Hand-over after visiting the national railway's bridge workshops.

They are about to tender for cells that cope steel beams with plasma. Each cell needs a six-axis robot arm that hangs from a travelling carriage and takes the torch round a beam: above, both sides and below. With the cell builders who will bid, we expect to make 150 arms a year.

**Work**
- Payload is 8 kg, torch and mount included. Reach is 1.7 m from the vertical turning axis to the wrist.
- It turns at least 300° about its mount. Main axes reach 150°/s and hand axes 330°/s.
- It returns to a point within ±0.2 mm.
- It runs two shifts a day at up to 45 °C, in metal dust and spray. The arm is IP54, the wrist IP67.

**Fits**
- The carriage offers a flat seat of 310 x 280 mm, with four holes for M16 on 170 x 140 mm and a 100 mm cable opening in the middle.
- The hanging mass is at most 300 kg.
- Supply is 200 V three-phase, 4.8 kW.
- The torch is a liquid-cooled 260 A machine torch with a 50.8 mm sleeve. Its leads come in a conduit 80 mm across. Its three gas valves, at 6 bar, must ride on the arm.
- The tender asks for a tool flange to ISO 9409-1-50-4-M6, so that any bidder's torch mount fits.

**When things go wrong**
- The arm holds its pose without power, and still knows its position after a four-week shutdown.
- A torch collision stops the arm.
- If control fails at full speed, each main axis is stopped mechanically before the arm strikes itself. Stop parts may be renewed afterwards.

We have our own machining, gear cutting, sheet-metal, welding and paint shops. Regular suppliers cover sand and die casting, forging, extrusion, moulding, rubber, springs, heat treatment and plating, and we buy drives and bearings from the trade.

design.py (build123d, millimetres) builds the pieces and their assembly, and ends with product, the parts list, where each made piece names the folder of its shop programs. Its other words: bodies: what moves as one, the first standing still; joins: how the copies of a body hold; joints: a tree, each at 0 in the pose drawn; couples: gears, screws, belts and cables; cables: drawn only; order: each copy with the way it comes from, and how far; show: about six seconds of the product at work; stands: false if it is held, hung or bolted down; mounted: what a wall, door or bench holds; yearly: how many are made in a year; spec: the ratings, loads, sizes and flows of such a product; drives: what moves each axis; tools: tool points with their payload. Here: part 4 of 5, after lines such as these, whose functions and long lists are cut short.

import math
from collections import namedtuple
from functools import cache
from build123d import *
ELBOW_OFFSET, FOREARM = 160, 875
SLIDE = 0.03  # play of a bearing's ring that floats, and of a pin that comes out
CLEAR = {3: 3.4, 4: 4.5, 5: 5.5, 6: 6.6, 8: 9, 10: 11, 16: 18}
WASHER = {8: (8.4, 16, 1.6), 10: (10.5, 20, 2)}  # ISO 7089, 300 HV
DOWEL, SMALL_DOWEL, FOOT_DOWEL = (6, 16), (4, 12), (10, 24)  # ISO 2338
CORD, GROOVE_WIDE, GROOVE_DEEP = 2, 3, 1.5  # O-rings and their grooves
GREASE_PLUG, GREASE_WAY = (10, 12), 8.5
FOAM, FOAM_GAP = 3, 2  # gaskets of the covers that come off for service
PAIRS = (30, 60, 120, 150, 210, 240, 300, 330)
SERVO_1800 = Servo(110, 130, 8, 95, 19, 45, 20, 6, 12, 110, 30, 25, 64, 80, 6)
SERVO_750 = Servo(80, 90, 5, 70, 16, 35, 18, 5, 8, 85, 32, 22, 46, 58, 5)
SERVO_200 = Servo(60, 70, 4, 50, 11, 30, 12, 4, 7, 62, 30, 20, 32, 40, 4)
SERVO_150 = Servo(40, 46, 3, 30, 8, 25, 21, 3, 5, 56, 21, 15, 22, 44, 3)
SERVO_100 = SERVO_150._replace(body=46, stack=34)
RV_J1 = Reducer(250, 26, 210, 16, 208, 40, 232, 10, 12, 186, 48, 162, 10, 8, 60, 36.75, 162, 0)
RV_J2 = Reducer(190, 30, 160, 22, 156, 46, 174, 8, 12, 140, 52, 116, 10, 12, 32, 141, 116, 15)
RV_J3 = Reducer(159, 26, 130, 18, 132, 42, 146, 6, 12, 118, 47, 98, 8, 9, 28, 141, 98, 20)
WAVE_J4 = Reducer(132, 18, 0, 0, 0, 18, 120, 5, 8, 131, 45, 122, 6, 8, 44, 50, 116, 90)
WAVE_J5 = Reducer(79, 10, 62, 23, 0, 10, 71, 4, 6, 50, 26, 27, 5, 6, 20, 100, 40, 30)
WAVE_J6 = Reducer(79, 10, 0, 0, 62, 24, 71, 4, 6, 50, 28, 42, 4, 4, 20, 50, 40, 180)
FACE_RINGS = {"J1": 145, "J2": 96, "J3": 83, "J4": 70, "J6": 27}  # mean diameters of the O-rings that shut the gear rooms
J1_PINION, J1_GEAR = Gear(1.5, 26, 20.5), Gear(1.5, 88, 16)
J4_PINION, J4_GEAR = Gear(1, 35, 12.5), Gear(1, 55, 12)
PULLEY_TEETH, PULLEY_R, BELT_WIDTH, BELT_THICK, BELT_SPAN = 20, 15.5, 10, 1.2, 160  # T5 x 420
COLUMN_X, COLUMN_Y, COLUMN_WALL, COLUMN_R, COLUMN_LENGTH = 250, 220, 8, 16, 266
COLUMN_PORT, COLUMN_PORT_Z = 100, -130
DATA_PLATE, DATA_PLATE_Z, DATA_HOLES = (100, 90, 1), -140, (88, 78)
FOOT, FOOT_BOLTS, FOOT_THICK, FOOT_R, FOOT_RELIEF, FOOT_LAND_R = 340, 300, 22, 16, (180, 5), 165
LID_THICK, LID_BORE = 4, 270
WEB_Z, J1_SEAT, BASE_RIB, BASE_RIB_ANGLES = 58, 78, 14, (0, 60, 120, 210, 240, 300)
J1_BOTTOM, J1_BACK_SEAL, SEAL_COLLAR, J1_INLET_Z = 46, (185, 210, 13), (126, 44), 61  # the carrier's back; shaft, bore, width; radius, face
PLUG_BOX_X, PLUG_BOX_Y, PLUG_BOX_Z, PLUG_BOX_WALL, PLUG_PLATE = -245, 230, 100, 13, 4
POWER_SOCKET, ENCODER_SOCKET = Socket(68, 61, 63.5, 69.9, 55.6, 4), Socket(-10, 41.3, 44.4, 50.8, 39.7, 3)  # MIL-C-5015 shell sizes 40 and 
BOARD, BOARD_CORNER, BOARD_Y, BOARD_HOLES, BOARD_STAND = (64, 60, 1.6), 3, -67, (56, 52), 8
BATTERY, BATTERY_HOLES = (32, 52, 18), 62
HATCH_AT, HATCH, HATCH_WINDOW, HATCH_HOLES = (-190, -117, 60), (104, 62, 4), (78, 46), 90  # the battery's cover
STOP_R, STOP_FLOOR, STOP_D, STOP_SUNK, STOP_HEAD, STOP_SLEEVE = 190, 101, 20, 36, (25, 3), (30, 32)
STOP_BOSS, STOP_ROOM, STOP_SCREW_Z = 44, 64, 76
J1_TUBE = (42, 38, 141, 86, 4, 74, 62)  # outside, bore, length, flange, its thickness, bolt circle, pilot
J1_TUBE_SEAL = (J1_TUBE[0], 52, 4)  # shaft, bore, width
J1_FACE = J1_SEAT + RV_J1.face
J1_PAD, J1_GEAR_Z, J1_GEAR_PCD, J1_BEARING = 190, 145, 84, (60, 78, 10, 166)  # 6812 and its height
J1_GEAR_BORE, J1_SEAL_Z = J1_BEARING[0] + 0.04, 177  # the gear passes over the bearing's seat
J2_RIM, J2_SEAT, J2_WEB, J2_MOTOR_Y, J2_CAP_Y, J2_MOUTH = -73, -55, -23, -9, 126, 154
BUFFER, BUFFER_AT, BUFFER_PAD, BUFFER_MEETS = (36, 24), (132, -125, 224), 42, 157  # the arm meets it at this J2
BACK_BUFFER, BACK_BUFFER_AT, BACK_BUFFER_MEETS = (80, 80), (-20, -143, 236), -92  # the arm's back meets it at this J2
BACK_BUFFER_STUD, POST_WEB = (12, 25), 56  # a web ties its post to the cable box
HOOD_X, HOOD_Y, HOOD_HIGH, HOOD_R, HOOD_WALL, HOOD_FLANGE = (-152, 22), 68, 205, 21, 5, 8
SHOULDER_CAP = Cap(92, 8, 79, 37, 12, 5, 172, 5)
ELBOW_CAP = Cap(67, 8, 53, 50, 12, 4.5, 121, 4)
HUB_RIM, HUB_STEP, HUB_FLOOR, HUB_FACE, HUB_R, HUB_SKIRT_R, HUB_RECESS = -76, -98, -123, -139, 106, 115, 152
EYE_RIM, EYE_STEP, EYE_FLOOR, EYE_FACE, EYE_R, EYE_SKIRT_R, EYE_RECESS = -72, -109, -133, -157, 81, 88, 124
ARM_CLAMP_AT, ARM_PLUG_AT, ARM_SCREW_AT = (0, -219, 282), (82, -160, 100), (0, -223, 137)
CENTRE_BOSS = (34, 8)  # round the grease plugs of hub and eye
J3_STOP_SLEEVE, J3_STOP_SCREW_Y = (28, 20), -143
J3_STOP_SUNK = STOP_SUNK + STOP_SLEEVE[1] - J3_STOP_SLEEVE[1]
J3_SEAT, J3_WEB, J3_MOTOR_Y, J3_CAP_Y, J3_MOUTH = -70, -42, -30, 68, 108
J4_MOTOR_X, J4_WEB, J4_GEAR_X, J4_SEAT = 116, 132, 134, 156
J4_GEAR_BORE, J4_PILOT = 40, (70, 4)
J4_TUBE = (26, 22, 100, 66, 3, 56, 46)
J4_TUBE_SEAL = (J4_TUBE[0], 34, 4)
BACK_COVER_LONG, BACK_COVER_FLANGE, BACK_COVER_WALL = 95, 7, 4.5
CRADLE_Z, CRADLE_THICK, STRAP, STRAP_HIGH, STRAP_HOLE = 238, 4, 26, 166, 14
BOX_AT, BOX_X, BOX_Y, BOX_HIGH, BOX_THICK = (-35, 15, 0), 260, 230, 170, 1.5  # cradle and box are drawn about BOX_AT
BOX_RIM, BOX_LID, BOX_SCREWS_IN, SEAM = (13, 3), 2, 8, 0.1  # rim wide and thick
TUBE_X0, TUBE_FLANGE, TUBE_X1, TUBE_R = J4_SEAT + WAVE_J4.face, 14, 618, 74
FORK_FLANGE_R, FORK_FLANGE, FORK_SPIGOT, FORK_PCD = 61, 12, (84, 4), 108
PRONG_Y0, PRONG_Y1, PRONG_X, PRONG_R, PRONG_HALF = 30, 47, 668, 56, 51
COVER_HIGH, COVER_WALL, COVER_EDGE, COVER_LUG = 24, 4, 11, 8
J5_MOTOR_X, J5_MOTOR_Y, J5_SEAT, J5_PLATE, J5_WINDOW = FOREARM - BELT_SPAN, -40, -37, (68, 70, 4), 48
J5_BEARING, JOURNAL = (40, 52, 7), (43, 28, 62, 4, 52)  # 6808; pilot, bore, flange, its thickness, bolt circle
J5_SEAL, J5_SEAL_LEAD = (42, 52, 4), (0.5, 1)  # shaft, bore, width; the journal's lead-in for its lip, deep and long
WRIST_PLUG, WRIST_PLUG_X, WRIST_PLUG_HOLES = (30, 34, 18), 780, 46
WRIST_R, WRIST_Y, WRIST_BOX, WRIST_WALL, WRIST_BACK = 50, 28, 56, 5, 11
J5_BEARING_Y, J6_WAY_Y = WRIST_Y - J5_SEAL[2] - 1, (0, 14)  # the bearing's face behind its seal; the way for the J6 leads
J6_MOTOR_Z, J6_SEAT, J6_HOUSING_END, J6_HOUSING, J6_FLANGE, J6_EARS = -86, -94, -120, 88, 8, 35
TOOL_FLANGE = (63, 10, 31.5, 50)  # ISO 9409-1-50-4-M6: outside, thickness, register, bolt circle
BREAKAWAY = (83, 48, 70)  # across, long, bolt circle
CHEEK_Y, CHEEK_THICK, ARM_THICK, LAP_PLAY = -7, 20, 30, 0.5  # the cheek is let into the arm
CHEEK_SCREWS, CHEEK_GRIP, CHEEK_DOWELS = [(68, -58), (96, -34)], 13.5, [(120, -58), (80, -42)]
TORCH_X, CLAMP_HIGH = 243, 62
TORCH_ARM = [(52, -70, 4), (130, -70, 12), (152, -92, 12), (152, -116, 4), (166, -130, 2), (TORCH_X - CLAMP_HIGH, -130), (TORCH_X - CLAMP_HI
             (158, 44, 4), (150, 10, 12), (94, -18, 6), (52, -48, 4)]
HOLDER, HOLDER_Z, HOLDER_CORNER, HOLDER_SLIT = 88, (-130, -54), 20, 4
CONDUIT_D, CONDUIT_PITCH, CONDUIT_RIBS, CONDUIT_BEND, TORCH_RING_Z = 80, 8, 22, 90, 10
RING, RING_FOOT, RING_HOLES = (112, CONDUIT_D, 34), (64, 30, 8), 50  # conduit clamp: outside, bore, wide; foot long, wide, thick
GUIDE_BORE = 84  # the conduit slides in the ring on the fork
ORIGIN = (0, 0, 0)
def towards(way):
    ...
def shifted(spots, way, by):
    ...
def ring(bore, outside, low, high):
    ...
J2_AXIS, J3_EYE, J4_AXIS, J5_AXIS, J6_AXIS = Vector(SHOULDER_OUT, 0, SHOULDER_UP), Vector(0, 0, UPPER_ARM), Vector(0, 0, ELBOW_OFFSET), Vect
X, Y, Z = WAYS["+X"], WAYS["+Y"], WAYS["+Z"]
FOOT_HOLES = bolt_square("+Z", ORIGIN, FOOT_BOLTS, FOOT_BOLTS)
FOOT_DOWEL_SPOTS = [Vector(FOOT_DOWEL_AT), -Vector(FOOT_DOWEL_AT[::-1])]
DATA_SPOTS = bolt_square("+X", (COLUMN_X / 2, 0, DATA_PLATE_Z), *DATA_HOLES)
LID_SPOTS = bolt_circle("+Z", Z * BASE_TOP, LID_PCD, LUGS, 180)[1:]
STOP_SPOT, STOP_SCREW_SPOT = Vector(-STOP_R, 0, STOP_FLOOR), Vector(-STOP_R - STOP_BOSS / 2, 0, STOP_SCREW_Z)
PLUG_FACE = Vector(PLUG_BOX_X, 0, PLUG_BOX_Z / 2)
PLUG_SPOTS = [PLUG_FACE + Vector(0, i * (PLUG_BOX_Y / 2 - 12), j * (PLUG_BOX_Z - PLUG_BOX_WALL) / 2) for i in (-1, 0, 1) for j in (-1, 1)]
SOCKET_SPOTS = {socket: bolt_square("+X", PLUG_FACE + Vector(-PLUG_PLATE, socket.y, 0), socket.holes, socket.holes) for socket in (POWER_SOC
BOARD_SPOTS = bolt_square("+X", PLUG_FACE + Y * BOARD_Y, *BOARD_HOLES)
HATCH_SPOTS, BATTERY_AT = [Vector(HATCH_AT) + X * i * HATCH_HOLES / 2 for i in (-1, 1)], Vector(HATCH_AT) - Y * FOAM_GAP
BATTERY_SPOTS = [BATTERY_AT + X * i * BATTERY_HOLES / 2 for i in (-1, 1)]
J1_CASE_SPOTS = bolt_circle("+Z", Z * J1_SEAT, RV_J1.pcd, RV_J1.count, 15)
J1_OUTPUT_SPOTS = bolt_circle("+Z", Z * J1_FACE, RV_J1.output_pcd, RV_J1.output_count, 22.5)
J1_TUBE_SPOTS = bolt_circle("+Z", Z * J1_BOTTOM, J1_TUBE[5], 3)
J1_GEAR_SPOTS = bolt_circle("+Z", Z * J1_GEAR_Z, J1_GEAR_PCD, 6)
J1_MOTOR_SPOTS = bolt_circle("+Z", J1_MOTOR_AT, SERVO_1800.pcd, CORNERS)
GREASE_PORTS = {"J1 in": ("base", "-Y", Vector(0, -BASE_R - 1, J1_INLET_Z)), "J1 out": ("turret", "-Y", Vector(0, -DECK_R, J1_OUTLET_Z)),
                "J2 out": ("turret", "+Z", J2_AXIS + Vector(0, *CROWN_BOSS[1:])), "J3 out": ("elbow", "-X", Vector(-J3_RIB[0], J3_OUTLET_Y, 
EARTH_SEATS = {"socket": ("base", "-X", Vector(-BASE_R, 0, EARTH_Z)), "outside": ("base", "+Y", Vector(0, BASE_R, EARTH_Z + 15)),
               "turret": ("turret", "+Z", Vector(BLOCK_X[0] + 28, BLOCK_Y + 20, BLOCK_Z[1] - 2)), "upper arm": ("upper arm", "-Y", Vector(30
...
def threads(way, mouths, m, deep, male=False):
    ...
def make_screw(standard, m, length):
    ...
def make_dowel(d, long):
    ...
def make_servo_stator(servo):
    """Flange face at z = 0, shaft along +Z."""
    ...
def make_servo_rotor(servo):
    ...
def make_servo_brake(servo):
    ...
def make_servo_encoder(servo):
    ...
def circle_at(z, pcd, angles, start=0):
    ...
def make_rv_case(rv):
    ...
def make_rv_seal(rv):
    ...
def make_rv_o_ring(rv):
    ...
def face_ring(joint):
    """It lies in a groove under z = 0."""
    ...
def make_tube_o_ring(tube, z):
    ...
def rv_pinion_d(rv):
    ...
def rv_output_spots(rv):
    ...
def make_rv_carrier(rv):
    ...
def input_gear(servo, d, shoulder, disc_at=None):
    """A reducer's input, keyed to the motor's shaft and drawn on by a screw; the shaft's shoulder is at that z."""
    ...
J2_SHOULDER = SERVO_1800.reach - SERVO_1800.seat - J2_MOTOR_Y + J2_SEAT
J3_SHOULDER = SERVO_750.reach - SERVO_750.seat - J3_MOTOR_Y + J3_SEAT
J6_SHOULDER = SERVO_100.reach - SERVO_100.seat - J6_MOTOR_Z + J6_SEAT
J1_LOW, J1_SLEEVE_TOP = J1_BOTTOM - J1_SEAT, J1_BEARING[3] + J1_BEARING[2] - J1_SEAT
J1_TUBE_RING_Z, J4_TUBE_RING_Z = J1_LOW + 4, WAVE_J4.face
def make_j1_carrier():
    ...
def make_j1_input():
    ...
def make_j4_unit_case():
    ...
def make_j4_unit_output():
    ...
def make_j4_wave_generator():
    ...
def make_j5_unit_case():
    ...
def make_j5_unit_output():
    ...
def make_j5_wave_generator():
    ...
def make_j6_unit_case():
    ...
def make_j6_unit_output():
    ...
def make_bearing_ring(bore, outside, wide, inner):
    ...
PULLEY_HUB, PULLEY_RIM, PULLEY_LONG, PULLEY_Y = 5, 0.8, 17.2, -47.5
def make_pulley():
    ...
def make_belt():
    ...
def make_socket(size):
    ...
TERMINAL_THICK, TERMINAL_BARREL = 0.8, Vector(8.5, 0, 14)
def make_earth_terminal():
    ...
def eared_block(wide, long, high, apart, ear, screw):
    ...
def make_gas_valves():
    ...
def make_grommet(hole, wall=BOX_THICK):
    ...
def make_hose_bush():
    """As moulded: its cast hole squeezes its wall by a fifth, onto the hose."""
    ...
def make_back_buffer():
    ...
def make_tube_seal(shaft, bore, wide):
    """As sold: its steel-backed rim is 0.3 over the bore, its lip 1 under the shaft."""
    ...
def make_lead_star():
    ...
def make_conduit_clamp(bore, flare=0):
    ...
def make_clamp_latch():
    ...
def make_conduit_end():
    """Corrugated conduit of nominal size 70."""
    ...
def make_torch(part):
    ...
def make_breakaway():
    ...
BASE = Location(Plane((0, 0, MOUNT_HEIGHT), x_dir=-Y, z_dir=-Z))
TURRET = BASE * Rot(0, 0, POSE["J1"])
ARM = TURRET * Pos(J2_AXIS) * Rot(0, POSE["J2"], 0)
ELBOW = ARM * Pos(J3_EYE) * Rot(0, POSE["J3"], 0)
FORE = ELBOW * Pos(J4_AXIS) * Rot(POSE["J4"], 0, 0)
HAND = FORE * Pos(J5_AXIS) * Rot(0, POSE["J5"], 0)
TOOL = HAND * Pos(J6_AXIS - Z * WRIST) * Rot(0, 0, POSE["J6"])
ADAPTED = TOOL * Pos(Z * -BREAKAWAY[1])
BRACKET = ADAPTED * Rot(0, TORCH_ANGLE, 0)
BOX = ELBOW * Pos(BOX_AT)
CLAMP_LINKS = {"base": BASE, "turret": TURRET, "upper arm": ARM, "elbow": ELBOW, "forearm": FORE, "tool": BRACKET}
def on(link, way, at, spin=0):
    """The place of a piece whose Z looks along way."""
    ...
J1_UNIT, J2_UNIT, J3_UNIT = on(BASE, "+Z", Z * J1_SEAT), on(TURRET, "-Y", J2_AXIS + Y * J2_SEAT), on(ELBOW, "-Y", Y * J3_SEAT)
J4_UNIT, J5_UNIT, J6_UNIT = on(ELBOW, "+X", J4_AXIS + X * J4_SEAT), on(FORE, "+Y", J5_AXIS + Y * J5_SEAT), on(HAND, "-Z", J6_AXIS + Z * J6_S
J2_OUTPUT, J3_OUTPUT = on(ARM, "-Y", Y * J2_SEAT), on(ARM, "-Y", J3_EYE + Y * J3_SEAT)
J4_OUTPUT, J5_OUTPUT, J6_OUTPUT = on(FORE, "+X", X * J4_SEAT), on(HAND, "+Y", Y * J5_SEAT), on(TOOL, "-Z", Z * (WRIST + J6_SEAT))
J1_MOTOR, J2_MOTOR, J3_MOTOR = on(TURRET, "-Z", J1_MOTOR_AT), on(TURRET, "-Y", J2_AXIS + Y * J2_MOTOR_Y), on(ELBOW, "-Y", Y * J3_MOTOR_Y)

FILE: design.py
J4_MOTOR, J5_MOTOR, J6_MOTOR = on(ELBOW, "+X", J4_MOTOR_AT), on(FORE, "-Y", J5_MOTOR_AT), on(HAND, "-Z", J6_AXIS + Z * J6_MOTOR_Z)
# Each brake is turned so that its sockets face the leads.
BRAKES = {joint: place * Rot(0, 0, turn) for joint, place, turn in (("J1", J1_MOTOR, -90), ("J2", J2_MOTOR, 180), ("J3", J3_MOTOR, -90), ("J4", J4_MOTOR, 180), ("J5", J5_MOTOR, 90), ("J6", J6_MOTOR, 180))}
J1_ROTOR = J1_MOTOR * Rot(0, 0, 180 / J1_PINION.teeth)
J1_PINION_AT, J4_PINION_AT = SERVO_1800.reach - SERVO_1800.seat, SERVO_200.reach - SERVO_200.seat
J1_WASHER_AT, J4_WASHER_AT = J1_PINION_AT + J1_PINION.width, J4_PINION_AT + J4_PINION.width
PULLEYS = [on(FORE, "-Y", (x, PULLEY_Y, 0)) for x in (J5_MOTOR_X, FOREARM)]
CLINCH_NUTS = [*[on(BOX, -towards(way), p - towards(way) * BOX_THICK) for way, p in STRAP_SPOTS], *[on(BOX, "-Z", (p.X, p.Y, CRADLE_Z)) for p in VALVE_SPOTS]]
TORCH_AT = on(BRACKET, "-Z", X * TORCH_X)
CLAMPS = {link: frame * Location(CLAMP_SEATS[link]) for link, frame in CLAMP_LINKS.items()}
RINGS = {link: place * Rot(0, 0, 180 * (link in ("upper arm", "elbow"))) for link, place in CLAMPS.items()}  # these two have their latches on the other side
GUIDE = RINGS.pop("forearm")
BUSHES = {link: CLAMP_LINKS[link] * Location(seat) for link, seat in BUSH_SEATS.items()}
EARTHS = {name: on(CLAMP_LINKS[link], way, seat) for name, (link, way, seat) in EARTH_SEATS.items()}
DOWELS = {"Dowel": DOWEL, "Small dowel": SMALL_DOWEL, "Foot dowel": FOOT_DOWEL}

# The dowels of each joint: their kind, the piece that they are pressed into, its frame, the way that they stand out, and their spots.
# No anvil can back the J4 unit's output ring, so its dowel slides in, and is shut in between the blind hole and the blind slot.
PINNED = {
    "tool": ("Dowel", "Breakaway unit", TOOL, "+Z", [TOOL_DOWEL]), "torch arm": ("Dowel", "Torch cheek", BRACKET, "+Y", on_side(CHEEK_DOWELS, CHEEK_Y)),
    "holder": ("Dowel", "Torch arm", BRACKET, "+X", HOLDER_PIN_SPOTS), "cheek": ("Dowel", "Torch adapter", ADAPTED, "-Z", CHEEK_PIN_SPOTS),
    "adapter": ("Dowel", "Torch adapter", ADAPTED, "+Z", ADAPTER_DOWEL), "J1": ("Dowel", "J1 reducer carrier", TURRET, "+Z", J1_DOWEL),
    "J2": ("Dowel", "J2 reducer carrier", ARM, "-Y", J2_DOWEL), "J3": ("Dowel", "J3 reducer carrier", ARM, "-Y", J3_DOWEL), "J4": ("Dowel", None, FORE, "+X", J4_DOWEL),
    "fork": ("Dowel", "Forearm tube", FORE, "+X", FORK_DOWEL), "wrist": ("Small dowel", "Wrist body", HAND, "-Y", J5_DOWEL),
    "J6 housing": ("Small dowel", "J6 housing", HAND, "+Z", HOUSING_DOWEL), "flange": ("Small dowel", "Tool flange", TOOL, "+Z", J6_DOWEL),
    "foot": ("Foot dowel", "Column foot", BASE, "+Z", FOOT_DOWEL_SPOTS),
}


def dowels(name):
    return [on(link, way, p) * Pos(Z * -DOWELS[name][1] / 2) * make_dowel(*DOWELS[name]) for kind, _, link, way, spots in PINNED.values() if kind == name for p in spots]


def cap_screws(link, way, spots, grip, m, length, standard="ISO4762"):
    """Screws whose heads stand grip away from the spots, along way: (size, their places)."""
    return (standard, m, length), [on(link, way, p) for p in shifted(spots, way, grip)]


def input_screw(unit, servo, shoulder, length):
    return cap_screws(unit, "+Z", [Z * (shoulder + servo.seat + 0.5)], servo.tip_screw, servo.tip_screw, length)


def joined(*groups):
    return groups[0][0], [place for group in groups for place in group[1]]


# Every screw is set with thread lock, which also seals the tapped holes that run into a gear room.
SCREWS = {
    "Foot bolt": cap_screws(BASE, "+Z", FOOT_HOLES, FOOT_THICK, 16, 40),
    "Data plate screw": cap_screws(BASE, "+X", DATA_SPOTS, DATA_PLATE[2], 4, 8, "ISO7380"),
    "Lid screw": cap_screws(BASE, "+Z", LID_SPOTS, LID_THICK, 6, 12, "ISO7380"),
    "Stop screw": cap_screws(BASE, "-X", [STOP_SPOT - X * (STOP_D - SLIDE) / 2 + Z * (STOP_SCREW_Z - STOP_FLOOR)], 12, 8, 12, "ISO4026"),
    "Connector plate screw": cap_screws(BASE, "-X", PLUG_SPOTS, PLUG_PLATE, 5, 12),
    "Socket screw": cap_screws(BASE, "-X", SOCKET_SPOTS[ENCODER_SOCKET], 4, ENCODER_SOCKET.screw, 8),
    "Power socket screw": cap_screws(BASE, "-X", SOCKET_SPOTS[POWER_SOCKET], 4, POWER_SOCKET.screw, 8),
    "Earth screw": joined(*[cap_screws(place, "+Z", [ORIGIN], TERMINAL_THICK, 6, 10) for place in EARTHS.values()]),
    "Battery screw": cap_screws(BASE, "+Y", BATTERY_SPOTS, 4, 4, 8),
    "Battery cover screw": cap_screws(BASE, "-Y", HATCH_SPOTS, FOAM_GAP + HATCH[2], 4, 12),
    "Board screw": cap_screws(BASE, "+X", BOARD_SPOTS, BOARD_STAND + BOARD[2], 3, 8),
    "J1 case screw": cap_screws(BASE, "+Z", J1_CASE_SPOTS, RV_J1.flange, 10, 45),
    "J1 output screw": cap_screws(TURRET, "-Z", J1_OUTPUT_SPOTS, J1_FACE - J1_BOTTOM - 6, 10, 90),
    "J1 tube screw": cap_screws(TURRET, "-Z", J1_TUBE_SPOTS, J1_TUBE[4], 4, 12),
    "J1 gear screw": cap_screws(TURRET, "+Z", J1_GEAR_SPOTS, J1_GEAR.width - 5.5, 5, 20),
    "J1 motor screw": cap_screws(TURRET, "+Z", J1_MOTOR_SPOTS, SERVO_1800.flange, 8, 25),
    "J1 pinion screw, thread lock": cap_screws(J1_ROTOR, "+Z", [Z * J1_WASHER_AT], 3, 6, 16),
    "Hood screw": cap_screws(TURRET, "+Z", HOOD_SPOTS, HOOD_FLANGE, 6, 16),
    "Cable box screw": cap_screws(TURRET, "-Y", BLOCK_SPOTS, BLOCK_FLAT.thick, 4, 10),
    "J2 case screw": cap_screws(TURRET, "-Y", J2_CASE_SPOTS, RV_J2.flange, 8, 45),
    "J2 motor screw": cap_screws(TURRET, "+Y", J2_MOTOR_SPOTS, SERVO_1800.flange, 8, 25),
    "J2 input screw, thread lock": input_screw(J2_UNIT, SERVO_1800, J2_SHOULDER, 20),
    "Shoulder cap screw": cap_screws(TURRET, "+Y", J2_CAP_SPOTS, SHOULDER_CAP.flange - 2, 5, 12),
    "Hub screw": cap_screws(ARM, "-Y", HUB_SPOTS, J2_FACE - HUB_FLOOR + WASHER[10][2], 10, 35),
    "Eye screw": cap_screws(ARM, "-Y", EYE_SPOTS, J3_FACE - EYE_FLOOR + WASHER[8][2], 8, 30),
    "Grease plug": cap_screws(ARM, "-Y", [Y * HUB_FLOOR, J3_EYE + Y * EYE_FLOOR], CENTRE_BOSS[1], *GREASE_PLUG, "ISO4026"),
    "Gear room plug": joined(*[cap_screws(CLAMP_LINKS[link], way, [mouth], 0, *GREASE_PLUG, "ISO4026") for link, way, mouth in GREASE_PORTS.values()]),
    "Blanking screw": joined(*[cap_screws(ARM, way, [p], 0, 6, 10, "ISO7380") for way, p in (("+X", ARM_PLUG_AT), ("-Y", ARM_SCREW_AT))]),
    "J3 stop screw": joined(*[cap_screws(ARM, way, [(p.X, J3_STOP_SCREW_Y, p.Z)], (STOP_D - SLIDE) / 2 + 12, 8, 12, "ISO4026") for way, p in J3_STOP_SPOTS.items()]),
    "J3 case screw": cap_screws(ELBOW, "-Y", J3_CASE_SPOTS, RV_J3.flange, 6, 40),
    "J3 motor screw": cap_screws(ELBOW, "+Y", J3_MOTOR_SPOTS, SERVO_750.flange, 5, 20),
    "J3 input screw, thread lock": input_screw(J3_UNIT, SERVO_750, J3_SHOULDER, 16),
    "Elbow cap screw": cap_screws(ELBOW, "+Y", J3_CAP_SPOTS, ELBOW_CAP.flange - 2, 4, 12),
    "J4 case screw": cap_screws(ELBOW, "-X", J4_CASE_SPOTS, J4_SEAT - J4_MOTOR_X, 5, 50),
    "J4 motor screw": cap_screws(ELBOW, "-X", J4_MOTOR_SPOTS, SERVO_200.flange, 4, 16),
    "J4 pinion screw, thread lock": cap_screws(J4_MOTOR, "+Z", [Z * J4_WASHER_AT], 2, 4, 12),
    "Back cover screw": cap_screws(ELBOW, "-X", BACK_SPOTS, BACK_COVER_FLANGE, 5, 16),
    "Cradle screw": cap_screws(ELBOW, "+Z", CRADLE_SPOTS, CRADLE_THICK + BOX_THICK, 6, 16),
    "Valve screw": cap_screws(BOX, "+Z", VALVE_SPOTS, 6, 5, 16),
    "Box lid screw": cap_screws(BOX, "+Z", BOX_LID_SPOTS, FOAM_GAP + BOX_LID, 4, 10, "ISO7380"),
    "Strap screw": joined(*[cap_screws(BOX, way, [p], CRADLE_THICK, 5, 8, "ISO7380") for way, p in STRAP_SPOTS]),
    "Forearm screw": cap_screws(FORE, "+X", TUBE_SPOTS, TUBE_FLANGE, 6, 25),
    "J4 tube screw": cap_screws(FORE, "+X", J4_TUBE_SPOTS, J4_TUBE[4], 3, 8),
    "Fork screw": cap_screws(FORE, "+X", FORK_SPOTS, FORK_FLANGE, 6, 25),
    "J5 case screw": cap_screws(FORE, "-Y", J5_CASE_SPOTS, WAVE_J5.flange, 4, 16),
    "J5 motor screw": cap_screws(FORE, "+Y", J5_MOTOR_SPOTS, SERVO_150.flange, 3, 8),
    "Motor plate screw": cap_screws(FORE, "-Y", J5_PLATE_SPOTS, J5_PLATE[2], 4, 12),
    "Pulley set screw": joined(*[cap_screws(place, "+Y", [(0, SERVO_150.shaft / 2, PULLEY_HUB / 2)], 6, 3, 6, "ISO4026") for place in PULLEYS]),
    "Journal screw": cap_screws(FORE, "+Y", JOURNAL_SPOTS, JOURNAL[3], 4, 12),
    "Wrist plug screw": cap_screws(FORE, "+Y", WRIST_PLUG_SPOTS, 3, 4, 10),
    "Side cover screw": joined(*[cap_screws(FORE, way, on_side(COVER_HOLES, j * PRONG_Y1), COVER_LUG, 4, 16) for j, way in ((-1, "-Y"), (1, "+Y"))]),
    "J5 output screw": cap_screws(HAND, "+Y", J5_OUTPUT_SPOTS, 8, WAVE_J5.output_screw, 16),
    "J6 case screw": cap_screws(HAND, "-Z", J6_CASE_SPOTS, WAVE_J6.flange, 4, 16),
    "J6 motor screw": cap_screws(HAND, "+Z", J6_MOTOR_SPOTS, SERVO_100.flange, 3, 10),
    "J6 input screw, thread lock": input_screw(J6_UNIT, SERVO_100, J6_SHOULDER, 10),
    "J6 housing screw": cap_screws(HAND, "+Z", J6_HOUSING_SPOTS, J6_FLANGE, 4, 16),
    "Flange screw": cap_screws(TOOL, "-Z", FLANGE_SPOTS, 5.5, 4, 12),
    "Breakaway screw": cap_screws(TOOL, "-Z", TOOL_SPOTS, 12, 6, 20),
    "Adapter screw": cap_screws(ADAPTED, "-Z", ADAPTER_SPOTS, 5.5, 6, 16),
    "Cheek foot screw": cap_screws(ADAPTED, "+Z", CHEEK_FOOT_SPOTS, 5.5, 6, 16),
    "Cheek screw": cap_screws(BRACKET, "-Y", on_side(CHEEK_SCREWS, CHEEK_Y), CHEEK_GRIP, 6, 25),
    "Holder screw": cap_screws(BRACKET, "-X", HOLDER_SPOTS, TORCH_X - CLAMP_HIGH - TORCH_ARM[3][0], 6, 40),
    "Pinch screw": cap_screws(BRACKET, "-X", PINCH_SPOTS, 18, 8, 30),
    "Clamp screw": joined(*[cap_screws(place, "+Z", [X * i * RING_HOLES / 2 for i in (-1, 1)], RING_FOOT[2], 6, 16) for place in CLAMPS.values()]),
}


def screws(name):
    size, places = SCREWS[name]
    return [place * make_screw(*size) for place in places]


def washers(name):
    """Those under these screws."""
    (_, m, _), places = SCREWS[name]
    bore, outside, thick = WASHER[m]
    washer = round_piece(ring(bore, outside, 0, thick))
    return [place * Pos(Z * -thick) * washer for place in places]


if __name__ == "__main__":
    clamp, latch, bush, terminal = make_conduit_clamp(CONDUIT_D), make_clamp_latch(), make_hose_bush(), make_earth_terminal()
    standoff = round_piece(ring(3, 4.2, 0, BOARD_STAND + PLUG_PLATE))
    stop_sleeve = round_piece(ring(STOP_D, J3_STOP_SLEEVE[0], 0, J3_STOP_SLEEVE[1]))
    clinch_nut = round_piece([(2.5, -0.9), (3.2, -0.9), (3.2, 0), (4.35, 0), (4.35, 2), (2.5, 2)])
    nipple = round_piece([(0, -7), (3, -7), (3, 0), (7, 0), (7, 4), (9, 4), (9, 15, 5), (0, 15)])
    assembly = Compound(children=[
        BASE * make_ceiling_plate(),  # Ceiling plate-1
        BASE * make_column_tube(),  # Column tube-1
        BASE * make_column_foot(),  # Column foot-1
        BASE * make_data_plate(),  # Data plate-1
        on(BASE, "+Y", (0, COLUMN_Y / 2, COLUMN_PORT_Z)) * make_grommet(COLUMN_PORT, COLUMN_WALL),  # Column grommet-1
        BASE * make_base(),  # Base-1
        *[place * terminal for place in EARTHS.values()],  # Earth terminal
        BASE * make_base_lid(),  # Base lid-1
        on(BASE, "+Z", STOP_SPOT) * make_j1_stop(),  # J1 stop-1
        on(BASE, "+Z", STOP_SPOT) * round_piece(ring(STOP_D, STOP_SLEEVE[0], 0, STOP_SLEEVE[1])),  # Stop sleeve-1
        BASE * make_connector_plate(),  # Connector plate-1
        on(BASE, "-X", PLUG_FACE + Vector(-PLUG_PLATE, POWER_SOCKET.y, 0)) * make_socket(POWER_SOCKET),  # Power socket-1
        on(BASE, "-X", PLUG_FACE + Vector(-PLUG_PLATE, ENCODER_SOCKET.y, 0)) * make_socket(ENCODER_SOCKET),  # Encoder socket-1
        BASE * make_battery_cover(),  # Battery cover-1
        BASE * make_battery_gasket(),  # Battery gasket-1
        on(BASE, "+Y", BATTERY_AT, 90) * eared_block(*BATTERY, BATTERY_HOLES, 4, 4),  # Encoder battery-1
        on(BASE, "+X", PLUG_FACE + Vector(BOARD_STAND, BOARD_Y, 0)) * make_battery_board(),  # Battery board-1
        *[on(BASE, "+X", p - X * PLUG_PLATE) * standoff for p in BOARD_SPOTS],  # Standoff
        J1_UNIT * make_rv_case(RV_J1),  # J1 reducer case-1
        J1_UNIT * make_rv_seal(RV_J1),  # J1 lip seal-1
        J1_UNIT * make_rv_o_ring(RV_J1),  # J1 O-ring-1
        on(BASE, "+Z", Z * SEAL_COLLAR[1]) * make_tube_seal(*J1_BACK_SEAL),  # J1 back seal-1
        on(TURRET, "+Z", Z * J1_SEAT) * make_tube_o_ring(J1_TUBE, J1_TUBE_RING_Z),  # J1 tube O-ring-1
        on(TURRET, "-Z", Z * J1_FACE) * face_ring("J1"),  # J1 face ring-1
        on(TURRET, "+Z", Z * J1_SEAT) * make_j1_carrier(),  # J1 reducer carrier-1
        on(TURRET, "+Z", Z * J1_SEAT) * make_j1_input(),  # J1 reducer input-1
        on(TURRET, "+Z", Z * J1_GEAR_Z) * make_j1_centre_gear(),  # J1 centre gear-1
        on(TURRET, "+Z", Z * J1_BEARING[3]) * make_bearing_ring(*J1_BEARING[:3], True),  # Centre bearing inner ring-1
        on(TURRET, "+Z", Z * J1_BEARING[3]) * make_bearing_ring(*J1_BEARING[:3], False),  # Centre bearing outer ring-1
        on(TURRET, "+Z", Z * J1_BOTTOM) * make_j1_cable_tube(),  # J1 cable tube-1
        TURRET * make_turret(),  # Turret-1
        on(TURRET, "-Z", Z * (J1_SEAL_Z + J1_TUBE_SEAL[2])) * make_tube_seal(*J1_TUBE_SEAL),  # J1 tube seal-1
        TURRET * make_hood(),  # J1 motor hood-1
        TURRET * make_hood_gasket(),  # Hood gasket-1
        TURRET * make_cable_box_cover(),  # Cable box cover-1
        on(TURRET, "+X", BUFFER_AT) * round_piece([(0, -9), (4, -9), (4, 0), (BUFFER[0] / 2, 0), (BUFFER[0] / 2 - 1, BUFFER[1], 3), (7, BUFFER[1]), (7, 8), (0, 8)]),  # J2 buffer-1
        on(TURRET, "+Z", BACK_BUFFER_AT) * make_back_buffer(),  # J2 back buffer-1
        on(TURRET, "+Y", J2_AXIS + Y * J2_CAP_Y) * make_shoulder_cap(),  # Shoulder cap-1
        *[place * make_servo_stator(SERVO_1800) for place in (J1_MOTOR, J2_MOTOR)],  # Large servo stator
        *[place * make_servo_rotor(SERVO_1800) for place in (J1_ROTOR, J2_MOTOR)],  # Large servo rotor
        *[BRAKES[joint] * make_servo_brake(SERVO_1800) for joint in ("J1", "J2")],  # Large servo brake
        *[place * make_servo_encoder(SERVO_1800) for place in (J1_MOTOR, J2_MOTOR)],  # Large servo encoder
        J1_ROTOR * Pos(Z * J1_PINION_AT) * make_j1_pinion(),  # J1 pinion-1
        J1_ROTOR * Pos(Z * J1_WASHER_AT) * round_piece(ring(CLEAR[6], 28, 0, 3)),  # J1 pinion washer-1
        J2_UNIT * make_rv_case(RV_J2),  # J2 reducer case-1
        J2_UNIT * make_rv_seal(RV_J2),  # J2 lip seal-1
        J2_UNIT * make_rv_o_ring(RV_J2),  # J2 O-ring-1
        J2_OUTPUT * make_rv_carrier(RV_J2),  # J2 reducer carrier-1
        J2_UNIT * input_gear(SERVO_1800, rv_pinion_d(RV_J2), J2_SHOULDER),  # J2 input gear-1
        ARM * make_upper_arm(),  # Upper arm-1
        *[on(ARM, "+Y", p - Y * (J3_STOP_SUNK - STOP_SUNK)) * make_j1_stop() for p in J3_STOP_SPOTS.values()],  # J3 stop
        *[on(ARM, "+Y", p) * stop_sleeve for p in J3_STOP_SPOTS.values()],  # J3 stop sleeve
        on(ARM, "+Y", Y * J2_FACE) * face_ring("J2"),  # J2 face ring-1
        on(ARM, "+Y", J3_EYE + Y * J3_FACE) * face_ring("J3"),  # J3 face ring-1
        J3_UNIT * make_rv_case(RV_J3),  # J3 reducer case-1

        J3_UNIT * make_rv_seal(RV_J3),  # J3 lip seal-1
        J3_UNIT * make_rv_o_ring(RV_J3),  # J3 O-ring-1
        J3_OUTPUT * make_rv_carrier(RV_J3),  # J3 reducer carrier-1
        J3_UNIT * input_gear(SERVO_750, rv_pinion_d(RV_J3), J3_SHOULDER),  # J3 input gear-1
        ELBOW * make_elbow_housing(),  # Elbow housing-1
        on(ELBOW, "+Y", Y * J3_CAP_Y) * make_elbow_cap(),  # Elbow cap-1
        on(ELBOW, "-X", BACK_FACE) * make_back_cover(),  # Elbow back cover-1
        on(ELBOW, "-Y", NIPPLE_SPOTS["-Y"]) * nipple,  # Grease nipple-1
        on(ELBOW, "+Y", NIPPLE_SPOTS["+Y"]) * round_piece([(0, -7), (3, -7), (3, 0), (6, 0), (6, 5), (4, 5), (4, 11, 2), (0, 11)]),  # Grease vent-1
        J3_MOTOR * make_servo_stator(SERVO_750),  # J3 servo stator-1
        J3_MOTOR * make_servo_rotor(SERVO_750),  # J3 servo rotor-1
        BRAKES["J3"] * make_servo_brake(SERVO_750),  # J3 servo brake-1
        J3_MOTOR * make_servo_encoder(SERVO_750),  # J3 servo encoder-1
        J4_MOTOR * make_servo_stator(SERVO_200),  # J4 servo stator-1
        J4_MOTOR * make_servo_rotor(SERVO_200),  # J4 servo rotor-1
        BRAKES["J4"] * make_servo_brake(SERVO_200),  # J4 servo brake-1
        J4_MOTOR * make_servo_encoder(SERVO_200),  # J4 servo encoder-1
        J4_MOTOR * Pos(Z * J4_PINION_AT) * make_j4_pinion(),  # J4 pinion-1
        J4_MOTOR * Pos(Z * J4_WASHER_AT) * round_piece(ring(CLEAR[4], 18, 0, 2)),  # J4 pinion washer-1
        on(ELBOW, "+X", J4_AXIS + X * J4_GEAR_X) * make_j4_gear(),  # J4 gear-1
        J4_UNIT * make_j4_unit_case(),  # J4 reducer case-1
        J4_UNIT * make_j4_wave_generator(),  # J4 wave generator-1
        J4_OUTPUT * make_j4_unit_output(),  # J4 reducer output-1
        J4_OUTPUT * make_tube_o_ring(J4_TUBE, J4_TUBE_RING_Z),  # J4 tube O-ring-1
        J4_UNIT * face_ring("J4"),  # J4 face ring-1
        on(ELBOW, "+X", J4_AXIS + X * (J4_WEB - J4_TUBE_SEAL[2])) * make_tube_seal(*J4_TUBE_SEAL),  # J4 tube seal-1
        BOX * make_box_cradle(),  # Box cradle-1
        BOX * make_valve_box(),  # Valve box-1
        BOX * make_box_rim(),  # Box rim-1
        BOX * make_box_gasket(),  # Box gasket-1
        BOX * make_box_lid(),  # Box lid-1
        *[place * clinch_nut for place in CLINCH_NUTS],  # Clinch nut
        *[on(BOX, "+Y", p) * make_grommet(d) for p, d in BOX_PORTS[:2]],  # Tube grommet
        on(BOX, "+Y", BOX_PORTS[2][0]) * make_grommet(BOX_PORTS[2][1]),  # Supply grommet-1
        on(BOX, "+Z", (VALVE_SPOTS[0] + VALVE_SPOTS[1]) / 2) * make_gas_valves(),  # Gas valves-1
        on(FORE, "-X", X * (TUBE_X0 + J4_PILOT[1])) * make_j4_cable_tube(),  # J4 cable tube-1
        FORE * make_forearm_tube(),  # Forearm tube-1
        FORE * make_fork(),  # Fork-1
        *[on(FORE, Y * j, J5_AXIS + Y * j * PRONG_Y1) * make_side_cover() for j in (-1, 1)],  # Side cover
        FORE * make_j5_motor_plate(),  # J5 motor plate-1
        J5_MOTOR * make_servo_stator(SERVO_150),  # J5 servo stator-1
        J5_MOTOR * make_servo_rotor(SERVO_150),  # J5 servo rotor-1
        BRAKES["J5"] * make_servo_brake(SERVO_150),  # J5 servo brake-1
        J5_MOTOR * make_servo_encoder(SERVO_150),  # J5 servo encoder-1
        *[place * make_pulley() for place in PULLEYS],  # Pulley
        PULLEYS[1] * Pos(Z * (PULLEY_HUB + PULLEY_LONG - BELT_WIDTH) / 2) * make_belt(),  # J5 belt-1
        J5_UNIT * make_j5_unit_case(),  # J5 reducer case-1
        J5_UNIT * make_j5_wave_generator(),  # J5 wave generator-1
        J5_OUTPUT * make_j5_unit_output(),  # J5 reducer output-1
        on(FORE, "-Y", J5_AXIS + Y * PRONG_Y1) * make_j5_journal(),  # J5 journal-1
        on(FORE, "+Y", (WRIST_PLUG_X, PRONG_Y1, 0)) * eared_block(*WRIST_PLUG, WRIST_PLUG_HOLES, 3, 4),  # Wrist plug-1
        on(HAND, "-Y", Y * J5_BEARING_Y) * make_bearing_ring(*J5_BEARING, True),  # Wrist bearing inner ring-1
        on(HAND, "-Y", Y * J5_BEARING_Y) * make_bearing_ring(*J5_BEARING, False),  # Wrist bearing outer ring-1
        on(HAND, "+Y", Y * (WRIST_Y - J5_SEAL[2])) * make_tube_seal(*J5_SEAL),  # Wrist seal-1
        HAND * make_wrist_body(),  # Wrist body-1
        HAND * make_j6_housing(),  # J6 housing-1
        J6_MOTOR * make_servo_stator(SERVO_100),  # J6 servo stator-1
        J6_MOTOR * make_servo_rotor(SERVO_100),  # J6 servo rotor-1
        BRAKES["J6"] * make_servo_brake(SERVO_100),  # J6 servo brake-1
        J6_MOTOR * make_servo_encoder(SERVO_100),  # J6 servo encoder-1
        J6_UNIT * make_j6_unit_case(),  # J6 reducer case-1
        J6_UNIT * input_gear(SERVO_100, 18, J6_SHOULDER, (2.05, 9.9, 48)),  # J6 wave generator-1
        J6_OUTPUT * make_j6_unit_output(),  # J6 reducer output-1
        TOOL * make_tool_flange(),  # Tool flange-1
        on(TOOL, "+Z", Z * TOOL_FLANGE[1]) * face_ring("J6"),  # J6 face ring-1
        TOOL * make_breakaway(),  # Breakaway unit-1
        ADAPTED * make_torch_adapter(),  # Torch adapter-1
        BRACKET * make_torch_cheek(),  # Torch cheek-1
        BRACKET * make_torch_arm(),  # Torch arm-1
        BRACKET * make_torch_holder(),  # Torch holder-1
        TORCH_AT * make_torch("sleeve"),  # Torch sleeve-1
        TORCH_AT * make_torch("body"),  # Torch body-1
        TORCH_AT * make_torch("nut"),  # Torch nut-1
        TORCH_AT * make_torch("retaining cap"),  # Torch retaining cap-1
        TORCH_AT * make_torch("shield"),  # Torch shield-1
        TORCH_AT * make_torch("nozzle"),  # Torch nozzle-1
        TORCH_AT * make_torch("swirl ring"),  # Torch swirl ring-1
        TORCH_AT * make_torch("electrode"),  # Torch electrode-1
        BRACKET * Pos(TORCH_X, 0, HOLDER_Z[1]) * make_conduit_end(),  # Conduit end-1
        *[place * clamp for place in RINGS.values()],  # Conduit clamp
        *[place * latch for place in RINGS.values()],  # Clamp latch
        GUIDE * make_conduit_clamp(GUIDE_BORE, 4),  # Conduit guide-1
        GUIDE * latch,  # Guide latch-1
        Location(Plane((CLAMPS["base"] * Pos(Z * CLAMP_HIGH)).position, x_dir=X, z_dir=-Z)) * make_lead_star(),  # Lead star-1
        *[place * bush for place in BUSHES.values()],  # Hose bush
        *dowels("Dowel"),  # Dowel
        *dowels("Small dowel"),  # Small dowel
        *dowels("Foot dowel"),  # Foot dowel
        *washers("Hub screw"),  # Hub washer
        *washers("Eye screw"),  # Eye washer
        *screws("Foot bolt"),  # Foot bolt
        *screws("Data plate screw"),  # Data plate screw
        *screws("Lid screw"),  # Lid screw
        *screws("Stop screw"),  # Stop screw
        *screws("Connector plate screw"),  # Connector plate screw
        *screws("Socket screw"),  # Socket screw
        *screws("Power socket screw"),  # Power socket screw
        *screws("Earth screw"),  # Earth screw
        *screws("Battery screw"),  # Battery screw
        *screws("Battery cover screw"),  # Battery cover screw
        *screws("Board screw"),  # Board screw
        *screws("J1 case screw"),  # J1 case screw
        *screws("J1 output screw"),  # J1 output screw
        *screws("J1 tube screw"),  # J1 tube screw
        *screws("J1 gear screw"),  # J1 gear screw
        *screws("J1 motor screw"),  # J1 motor screw
        *screws("J1 pinion screw, thread lock"),  # J1 pinion screw, thread lock
        *screws("Hood screw"),  # Hood screw
        *screws("Cable box screw"),  # Cable box screw
        *screws("J2 case screw"),  # J2 case screw
        *screws("J2 motor screw"),  # J2 motor screw
        *screws("J2 input screw, thread lock"),  # J2 input screw, thread lock
        *screws("Shoulder cap screw"),  # Shoulder cap screw
        *screws("Hub screw"),  # Hub screw
        *screws("Eye screw"),  # Eye screw
        *screws("Grease plug"),  # Grease plug
        *screws("Gear room plug"),  # Gear room plug
        *screws("Blanking screw"),  # Blanking screw
        *screws("J3 stop screw"),  # J3 stop screw
        *screws("J3 case screw"),  # J3 case screw
        *screws("J3 motor screw"),  # J3 motor screw
        *screws("J3 input screw, thread lock"),  # J3 input screw, thread lock
        *screws("Elbow cap screw"),  # Elbow cap screw
        *screws("J4 case screw"),  # J4 case screw
        *screws("J4 motor screw"),  # J4 motor screw
        *screws("J4 pinion screw, thread lock"),  # J4 pinion screw, thread lock
        *screws("Back cover screw"),  # Back cover screw
        *screws("Cradle screw"),  # Cradle screw
        *screws("Valve screw"),  # Valve screw
        *screws("Box lid screw"),  # Box lid screw
        *screws("Strap screw"),  # Strap screw
        *screws("Forearm screw"),  # Forearm screw
        *screws("J4 tube screw"),  # J4 tube screw
        *screws("Fork screw"),  # Fork screw
        *screws("J5 case screw"),  # J5 case screw
        *screws("J5 motor screw"),  # J5 motor screw
        *screws("Motor plate screw"),  # Motor plate screw
        *screws("Pulley set screw"),  # Pulley set screw
        *screws("Journal screw"),  # Journal screw
        *screws("Wrist plug screw"),  # Wrist plug screw
        *screws("Side cover screw"),  # Side cover screw
        *screws("J5 output screw"),  # J5 output screw
        *screws("J6 case screw"),  # J6 case screw
        *screws("J6 motor screw"),  # J6 motor screw
        *screws("J6 input screw, thread lock"),  # J6 input screw, thread lock
        *screws("J6 housing screw"),  # J6 housing screw
        *screws("Flange screw"),  # Flange screw
        *screws("Breakaway screw"),  # Breakaway screw
        *screws("Adapter screw"),  # Adapter screw
        *screws("Cheek foot screw"),  # Cheek foot screw
        *screws("Cheek screw"),  # Cheek screw
        *screws("Holder screw"),  # Holder screw
        *screws("Pinch screw"),  # Pinch screw
        *screws("Clamp screw"),  # Clamp screw
    ])


# ---------------------------------------------------------------- the product
def point(link, at=ORIGIN):
    return [round(v, 3) for v in (link * Pos(Vector(at))).position]


def heading(link, way):
    return [round(v, 6) for v in (link * Pos(towards(way))).position - link.position]


def every(*names):
    """All copies of these screws, or the one copy of these pieces."""
    return [copy for name in names for copy in ([name] if name[-1].isdigit() and name.rpartition("-")[2].isdigit() else
                                                [f"{name}-{k + 1}" for k in range(len(SCREWS[name][1]) if name in SCREWS else 1)])]


def numbered(name, *numbers):
    return [f"{name}-{k}" for k in numbers]


def put(link, way, travel, *names):
    return {"put": [name for name in names if name[0] == "@"] or every(*names), "from": heading(link, way), "travel": travel}


def first(*names):
    return {"put": every(*names)}


def drive_in(name, *numbers, more=2):
    """The step for these screws, which all point one way."""
    (_, _, length), places = SCREWS[name]
    return put(places[numbers[0] - 1 if numbers else 0], "+Z", length + more, *(numbered(name, *numbers) or [name]))


def from_the_side(link, way, name, *numbers):
    """The step for screws that are brought sideways to their holes."""
    step = drive_in(name, *numbers)
    return {"put": step["put"], "path": [[v * step["travel"] for v in step["from"]], [v * 150 for v in heading(link, way)]]}


def motor(name, number=1):
    return [f"{name} servo {part}-{number}" for part in ("stator", "rotor", "brake", "encoder")]


def cycloidal(joint, input_name):
    return [f"{joint} {part}" for part in ("reducer case", "reducer carrier", input_name, "lip seal", "O-ring")]


def strain_wave(joint):
    return [f"{joint} {part}" for part in ("reducer case", "reducer output", "wave generator")]


def clamp_on(link):
    k = list(CLAMPS).index(link) + 1
    halves = [f"{name}-{list(RINGS).index(link) + 1}" for name in ("Conduit clamp", "Clamp latch")] if link in RINGS else every("Conduit guide", "Guide latch")
    return [*halves, *numbered("Clamp screw", 2 * k - 1, 2 * k)]


def earth_on(name):
    return [f"{part}-{list(EARTHS).index(name) + 1}" for part in ("Earth terminal", "Earth screw")]


def earth_steps(name, far=15):
    return [put(EARTHS[name], "+Z", far, copy) for copy in earth_on(name)]


def dowels_at(*joints):
    """The copies that stand in these joints."""
    rows = [(joint, kind) for joint, (kind, *_, spots) in PINNED.items() for _ in spots]
    return [f"{kind}-{sum(other == kind for _, other in rows[:k + 1])}" for k, (joint, kind) in enumerate(rows) if joint in joints]


def press_in(joint, far=20):
    return put(*PINNED[joint][2:4], far, *dowels_at(joint))


def washers_under(name):
    return [copy.replace("screw", "washer") for copy in every(name)]


def j3_stop_steps(k):
    return [{"group": f"J3 stop {k}", "steps": [first(f"J3 stop-{k}"), put(ARM, "-Y", 70, f"J3 stop sleeve-{k}")]}, put(ARM, "+Y", 60, f"@J3 stop {k}"), drive_in("J3 stop screw", k, more=10)]


def clamp_steps(link):
    names = clamp_on(link)
    return [put(CLAMPS[link], "+Z", 30, *names[:2]), put(CLAMPS[link], "+Z", 18, *names[2:])]


GREY, ORANGE, BLACK, RED = "#6b6c6e paint", "#f23a12 paint", "#1b1b1c paint", "#8e1420 paint"
IRON, CAST, ALU, STEEL, SHEET, GEAR_STEEL = "cast iron", "aluminium A356", "aluminium 6061-T6", "mild steel S235", "steel DC01", "case-hardening steel 16MnCr5"
MADE = {
    "Ceiling plate": (STEEL, GREY), "Column tube": (STEEL, GREY), "Column foot": (STEEL, GREY), "Data plate": ("aluminium 5052-H32", "aluminium"),
    "Base": (IRON, GREY), "Base lid": (STEEL, GREY), "J1 stop": ("steel C45", "blackened steel"), "Connector plate": (STEEL, GREY), "Battery board": ("FR4", "green plastic"),
    "J1 centre gear": (GEAR_STEEL, "steel"), "J1 pinion": (GEAR_STEEL, "steel"), "J1 cable tube": (ALU, "aluminium"),
    "Turret": (IRON, GREY), "J1 motor hood": (CAST, GREY), "Cable box cover": (STEEL, GREY), "Shoulder cap": (CAST, GREY), "Upper arm": (CAST, ORANGE),
    "Elbow housing": (CAST, ORANGE), "Elbow cap": (CAST, ORANGE), "Elbow back cover": (CAST, ORANGE), "J4 pinion": (GEAR_STEEL, "steel"), "J4 gear": (GEAR_STEEL, "steel"),
    "Box cradle": (STEEL, ORANGE), "Valve box": (SHEET, BLACK), "J4 cable tube": (ALU, "aluminium"), "Forearm tube": (CAST, ORANGE), "Fork": (CAST, ORANGE), "Side cover": (CAST, ORANGE),
    "J5 motor plate": (STEEL, "zinc steel"), "J5 journal": ("steel C45", "blackened steel"), "Wrist body": (CAST, ORANGE), "J6 housing": (ALU, ORANGE), "Tool flange": ("steel C45", "blackened steel"),
    "Torch adapter": (ALU, RED), "Torch cheek": (ALU, RED), "Torch arm": (ALU, BLACK), "Torch holder": (ALU, BLACK), "Hood gasket": ("foam", "black rubber"),
    "Battery cover": (STEEL, GREY), "Battery gasket": ("foam", "black rubber"), "Box rim": (STEEL, BLACK), "Box gasket": ("foam", "black rubber"), "Box lid": (SHEET, BLACK),
}


def bought(name, grams, finish="steel", material="steel", tapped_holes=None):
    return {"bought": name, "grams": grams, "finish": finish, "material": material, **({"threads": tapped_holes} if tapped_holes else {})}


def servo_pieces(prefix, servo, rating, brake, grams, in_grease=True):
    """A motor whose shaft ends in a gear room has an oil seal in its flange, which has no piece"""
    name = f"AC servo motor {rating}, 200 V, with {'shaft oil seal, ' * in_grease}24 V brake {brake} N m and 17-bit absolute encoder"
    return {f"{prefix} servo stator": bought(name, round(0.58 * grams), BLACK), f"{prefix} servo brake": bought(name, round(0.15 * grams), "blackened steel"),
            f"{prefix} servo rotor": bought(name, round(0.24 * grams), tapped_holes=threads("+Z", [Z * servo.reach], servo.tip_screw, 3 * servo.tip_screw)),
            f"{prefix} servo encoder": bought(name, round(0.03 * grams), "#a01818 plastic", "PBT-GF30")}


def cycloidal_pieces(joint, name, grams, input_name, carrier_holes, input_holes=None):
    return {f"{joint} reducer case": bought(name, grams[0], "blackened steel"), f"{joint} reducer carrier": bought(name, grams[1], tapped_holes=carrier_holes),
            f"{joint} {input_name}": bought(name, grams[2], tapped_holes=input_holes),
            f"{joint} lip seal": bought(name, 25, "#5a2a22 rubber", "rubber FKM"), f"{joint} O-ring": bought(name, 3, "black rubber", "rubber NBR")}


def wave_pieces(joint, name, grams, output_holes, case_holes=None):
    return {f"{joint} reducer case": bought(name, grams[0], tapped_holes=case_holes), f"{joint} reducer output": bought(name, grams[1], tapped_holes=output_holes), f"{joint} wave generator": bought(name, grams[2])}


PAINTED = {**dict.fromkeys(("Hub screw", "Eye screw", "Grease plug", "Elbow cap screw", "Forearm screw", "Fork screw"), ORANGE),
           **dict.fromkeys(("Foot bolt", "Lid screw", "Cable box screw", "Shoulder cap screw"), GREY)}  # painted after fitting
TORCH_NAME, CLAMP_NAME = "liquid-cooled plasma machine torch 260 A with consumables", "hinged conduit clamp, nominal size 70, with toggle latch"
GUIDE_NAME = "hinged conduit holder with sliding insert, nominal size 70, with toggle latch"
J1_NAME, J4_NAME = "hollow cycloidal reducer RV-100C, 36.75:1, with main bearings and seals", "hollow strain wave reducer size 32, 50:1, with crossed roller bearing and seals"
PIECES = {
    **{name: {"folder": name.lower().replace(" ", "_"), "material": material, "finish": finish} for name, (material, finish) in MADE.items()},
    "J3 stop": {"folder": "j1_stop", "material": MADE["J1 stop"][0], "finish": MADE["J1 stop"][1]},  # one pin serves both axes
    **{name: {"bought": "{} M{}x{}".format(*size), "finish": PAINTED.get(name, "zinc steel")} for name, (size, _) in SCREWS.items()},
    **servo_pieces("Large", SERVO_1800, "1.8 kW 5.7 N m", 8, 7000), **servo_pieces("J3", SERVO_750, "750 W 2.4 N m", 3.8, 3100), **servo_pieces("J4", SERVO_200, "200 W 0.64 N m", 1.27, 1300),
    **servo_pieces("J5", SERVO_150, "150 W 0.48 N m", 0.48, 700, in_grease=False), **servo_pieces("J6", SERVO_100, "100 W 0.32 N m", 0.32, 600),
    **cycloidal_pieces("J1", J1_NAME, (7000, 11300, 1500), "reducer input",
                       threads("-Z", circle_at(J1_LOW, J1_TUBE[5], 3), 4, 11), threads("+Z", circle_at(J1_GEAR_Z - J1_SEAT, J1_GEAR_PCD, 6), 5, 13)),
    **cycloidal_pieces("J2", "cycloidal reducer RV-80N, 141:1, with main bearings and seals", (3700, 5500, 110), "input gear", threads("+Z", rv_output_spots(RV_J2), RV_J2.output_screw, 18)),
    **cycloidal_pieces("J3", "cycloidal reducer RV-42N, 141:1, with main bearings and seals", (2500, 3700, 70), "input gear", threads("+Z", rv_output_spots(RV_J3), RV_J3.output_screw, 18)),
    **wave_pieces("J4", J4_NAME, (1400, 1250, 450),
                  threads("+Z", circle_at(WAVE_J4.face, WAVE_J4.output_pcd, PAIRS), 6, 14) + threads("+Z", circle_at(WAVE_J4.face + J4_PILOT[1], J4_TUBE[5], 3), 3, 7),
                  threads("-Z", circle_at(0, WAVE_J4.pcd, J4_CASE_ANGLES), 5, 13)),
    **wave_pieces("J5", "strain wave reducer size 17, 100:1, with input shaft, crossed roller bearing and seals", (380, 220, 100), threads("+Z", rv_output_spots(WAVE_J5), WAVE_J5.output_screw, 10)),
    **wave_pieces("J6", "strain wave reducer size 17, 50:1, with crossed roller bearing and seal", (390, 200, 90), threads("+Z", circle_at(WAVE_J6.face, WAVE_J6.output_pcd, 4, -22.5), 4, 9)),
    "Centre bearing inner ring": bought("ball bearing 6812-2RS, 60 x 78 x 10", 45), "Centre bearing outer ring": bought("ball bearing 6812-2RS, 60 x 78 x 10", 60),
    "Wrist bearing inner ring": bought("ball bearing 6808-2RS, 40 x 52 x 7", 14), "Wrist bearing outer ring": bought("ball bearing 6808-2RS, 40 x 52 x 7", 19),
    "J1 pinion washer": bought("shaft end washer 28 x 6.6 x 3", 14), "J4 pinion washer": bought("shaft end washer 18 x 4.5 x 2", 4),
    "Pulley": bought("toothed pulley T5, 20 teeth, two flanges, bore 8 with keyway", 26, "aluminium", "aluminium", threads("+Y", [(0, 10, PULLEY_HUB / 2)], 3, 6)),
    "J5 belt": bought("toothed belt T5 x 420, 10 wide", 10, "black rubber", "rubber"),
    "Power socket": bought("keyed panel socket MS3102 40-9, 47 poles, 500 V: 22 of 23 A, 24 of 13 A and an earth of 46 A, for motors and brakes", 230, "#4b5340 paint", "aluminium"),
    "Encoder socket": bought("keyed panel socket MS3102 size 28, 37 poles, for encoders and signals", 90, "#4b5340 paint", "aluminium"),
    "Earth terminal": bought("crimp ring terminal M6 for 4 mm2", 2, "zinc steel", "copper"),
    "Encoder battery": bought("lithium primary pack 3.6 V 5.2 Ah with fuse, lead and plug", 55, "#3050a0 plastic", "ABS"),
    "Standoff": {"bought": f"STANDOFF M3x{BOARD_STAND + PLUG_PLATE}"}, "Clinch nut": {"bought": "CLINCH M5"}, **{name: {"bought": "ISO2338 {}x{}".format(*size)} for name, size in DOWELS.items()},
    "Hub washer": {"bought": "ISO7089 M10", "finish": ORANGE}, "Eye washer": {"bought": "ISO7089 M8", "finish": ORANGE},
    **{f"{joint} face ring": {"bought": f"ORING {mean - CORD}x{CORD}", "material": "rubber NBR", "finish": "black rubber"} for joint, mean in FACE_RINGS.items()},
    "J1 tube O-ring": bought(J1_NAME, 1, "black rubber", "rubber NBR"), "J4 tube O-ring": bought(J4_NAME, 1, "black rubber", "rubber NBR"),
    "J1 back seal": bought("radial shaft seal 185 x 210 x 13", 170, "black rubber", "rubber NBR"),
    "Stop sleeve": bought("polyurethane bush 20 x 30 x 32, 92 Shore A", 15, "#58595b rubber", "TPU"),
    "J3 stop sleeve": bought("polyurethane bush 20 x 28 x 20, 92 Shore A", 7, "#58595b rubber", "TPU"),
    "Wrist plug": bought("keyed plug block: 6 poles 250 V 8 A for motor, brake and earth, 7 poles for the encoder", 30, "#2b2c2d plastic", "PA6"),
    "J2 buffer": bought("polyurethane buffer 36 x 24, 92 Shore A, with M8 stud", 45, "#58595b rubber", "TPU", threads("+Z", [ORIGIN], 8, 9, True)),
    "J2 back buffer": bought("polyurethane buffer 80 x 80, 92 Shore A, with M12 stud", 590, "black rubber", "TPU", threads("+Z", [ORIGIN], *BACK_BUFFER_STUD, True)),
    "Grease nipple": bought("grease nipple M6 with cap", 8, "#d8dc30 plastic", "steel", threads("+Z", [ORIGIN], 6, 7, True)),
    "Grease vent": bought("grease relief valve M6, opens at 0.2 bar", 5, "zinc steel", "steel", threads("+Z", [ORIGIN], 6, 7, True)),
    "Tube grommet": bought("grommet for an 11 mm hole", 1, "black rubber", "rubber EPDM"), "Supply grommet": bought("grommet for a 26 mm hole", 3, "black rubber", "rubber EPDM"),
    "Column grommet": bought("grommet for a 100 mm hole in an 8 mm wall", 16, "black rubber", "rubber EPDM"),
    "Hose bush": bought("slit rubber bush for a 34 mm hose in a 42 mm hole", 13, "black rubber", "rubber EPDM"),
    "Lead star": bought("slit rubber strain relief insert for conduit clamps of nominal size 70", 85, "black rubber", "rubber EPDM"),
    "J1 tube seal": bought("sealing ring G 42 x 52 x 4", 5, "black rubber", "rubber NBR"), "J4 tube seal": bought("sealing ring G 26 x 34 x 4", 3, "black rubber", "rubber NBR"),
    "Wrist seal": bought("sealing ring G 42 x 52 x 4", 5, "black rubber", "rubber NBR"),
    "Gas valves": bought("manifold of three solenoid gas valves, 24 V 8 W each", 1400, "aluminium", "aluminium"),
    "Breakaway unit": bought("collision sensor 83 x 57 with switch, for ISO 9409-1-50-4-M6", 750, "stainless steel", "stainless steel", threads("-Z", shifted(ADAPTER_SPOTS, "-Z", BREAKAWAY[1]), 6, 13)),
    "Torch sleeve": bought(TORCH_NAME, 120, "#a7a06a plastic", "phenolic laminate"), "Torch body": bought(TORCH_NAME, 650, "stainless steel", "brass"),
    "Torch nut": bought(TORCH_NAME, 70, "#d2a56e plastic", "phenolic laminate"), "Torch retaining cap": bought(TORCH_NAME, 190, "stainless steel", "stainless steel"),
    "Torch shield": bought(TORCH_NAME, 210, "brass", "brass"), "Torch nozzle": bought(TORCH_NAME, 60, "copper", "copper"),
    "Torch swirl ring": bought(TORCH_NAME, 6, "#c8b89a plastic", "ceramic"), "Torch electrode": bought(TORCH_NAME, 35, "copper", "copper"),
    "Conduit end": bought("corrugated conduit, nominal size 70", 110, "#1c1c1d plastic", "PA6"),
    "Conduit clamp": bought(CLAMP_NAME, 190, "#2b2c2d plastic", "PA6-GF30"), "Clamp latch": bought(CLAMP_NAME, 25, "stainless steel", "stainless steel"),
    "Conduit guide": bought(GUIDE_NAME, 180, "#2b2c2d plastic", "PA6-GF30"), "Guide latch": bought(GUIDE_NAME, 25, "stainless steel", "stainless steel"),
}


def stator(name, number=1):
    return [copy for copy in motor(name, number) if "rotor" not in copy]


GROMMETS = [*numbered("Tube grommet", 1, 2), "Supply grommet-1"]
BOX_NUTS, CRADLE_NUTS = numbered("Clinch nut", 1, 2, 3, 4, 5), numbered("Clinch nut", 6, 7)
BODIES = {
    "base": every("Base"),
    "turret": every("Turret", "J1 reducer carrier", "J1 output screw", "J1 cable tube", "J1 tube screw", "Centre bearing outer ring", *stator("Large"), "J1 motor screw", "J1 motor hood", "Hood screw",
                    "Cable box cover", "Cable box screw", "J2 buffer", "J2 reducer case", "J2 lip seal", "J2 O-ring", "J2 case screw", *stator("Large", 2), "J2 motor screw", "Shoulder cap",
                    "Shoulder cap screw", "J1 tube seal", "Hood gasket", *numbered("Gear room plug", 2, 3), "Hose bush-2", *clamp_on("turret"),
                    "J2 back buffer", "J1 tube O-ring", "J1 face ring", *dowels_at("J1"), *earth_on("turret")),
    "upper arm": every("Upper arm", "J2 reducer carrier", "Hub screw", "J3 reducer carrier", "Eye screw", "Grease plug", "Blanking screw", "Hose bush-3", *clamp_on("upper arm"),
                       *washers_under("Hub screw"), *washers_under("Eye screw"), "J2 face ring", "J3 face ring", *dowels_at("J2", "J3"), *earth_on("upper arm"),
                       *numbered("J3 stop", 1, 2), *numbered("J3 stop sleeve", 1, 2), "J3 stop screw"),
    "elbow": every("Elbow housing", "J3 reducer case", "J3 lip seal", "J3 O-ring", "J3 case screw", *stator("J3"), "J3 motor screw", "Elbow cap", "Elbow cap screw", "J4 reducer case", "J4 case screw",
                   *stator("J4"), "J4 motor screw", "Elbow back cover", "Back cover screw", "Grease nipple", "Grease vent", "Box cradle", "Cradle screw", "Gas valves", "Valve screw", "Valve box",
                   *BOX_NUTS, *CRADLE_NUTS, *GROMMETS, "Strap screw", "J4 tube seal", "Gear room plug-4", "Hose bush-4", *clamp_on("elbow"), "J4 face ring", "Box rim", "Box gasket", "Box lid", "Box lid screw"),
    "forearm": every("Forearm tube", "J4 reducer output", "Forearm screw", "J4 cable tube", "J4 tube screw", "Fork", "Fork screw", "J5 reducer case", "J5 case screw", *stator("J5"), "J5 motor screw",
                     "J5 motor plate", "Motor plate screw", "J5 belt", "J5 journal", "Journal screw", "Wrist bearing inner ring", *numbered("Side cover", 1, 2), "Side cover screw", *clamp_on("forearm"),
                     "J4 tube O-ring", "Wrist plug", "Wrist plug screw", *dowels_at("J4", "fork")),
    "wrist": every("Wrist body", "J5 reducer output", "J5 output screw", "Wrist bearing outer ring", "Wrist seal", "J6 housing", "J6 housing screw", *stator("J6"), "J6 motor screw", "J6 reducer case", "J6 case screw",
                   *dowels_at("wrist", "J6 housing")),
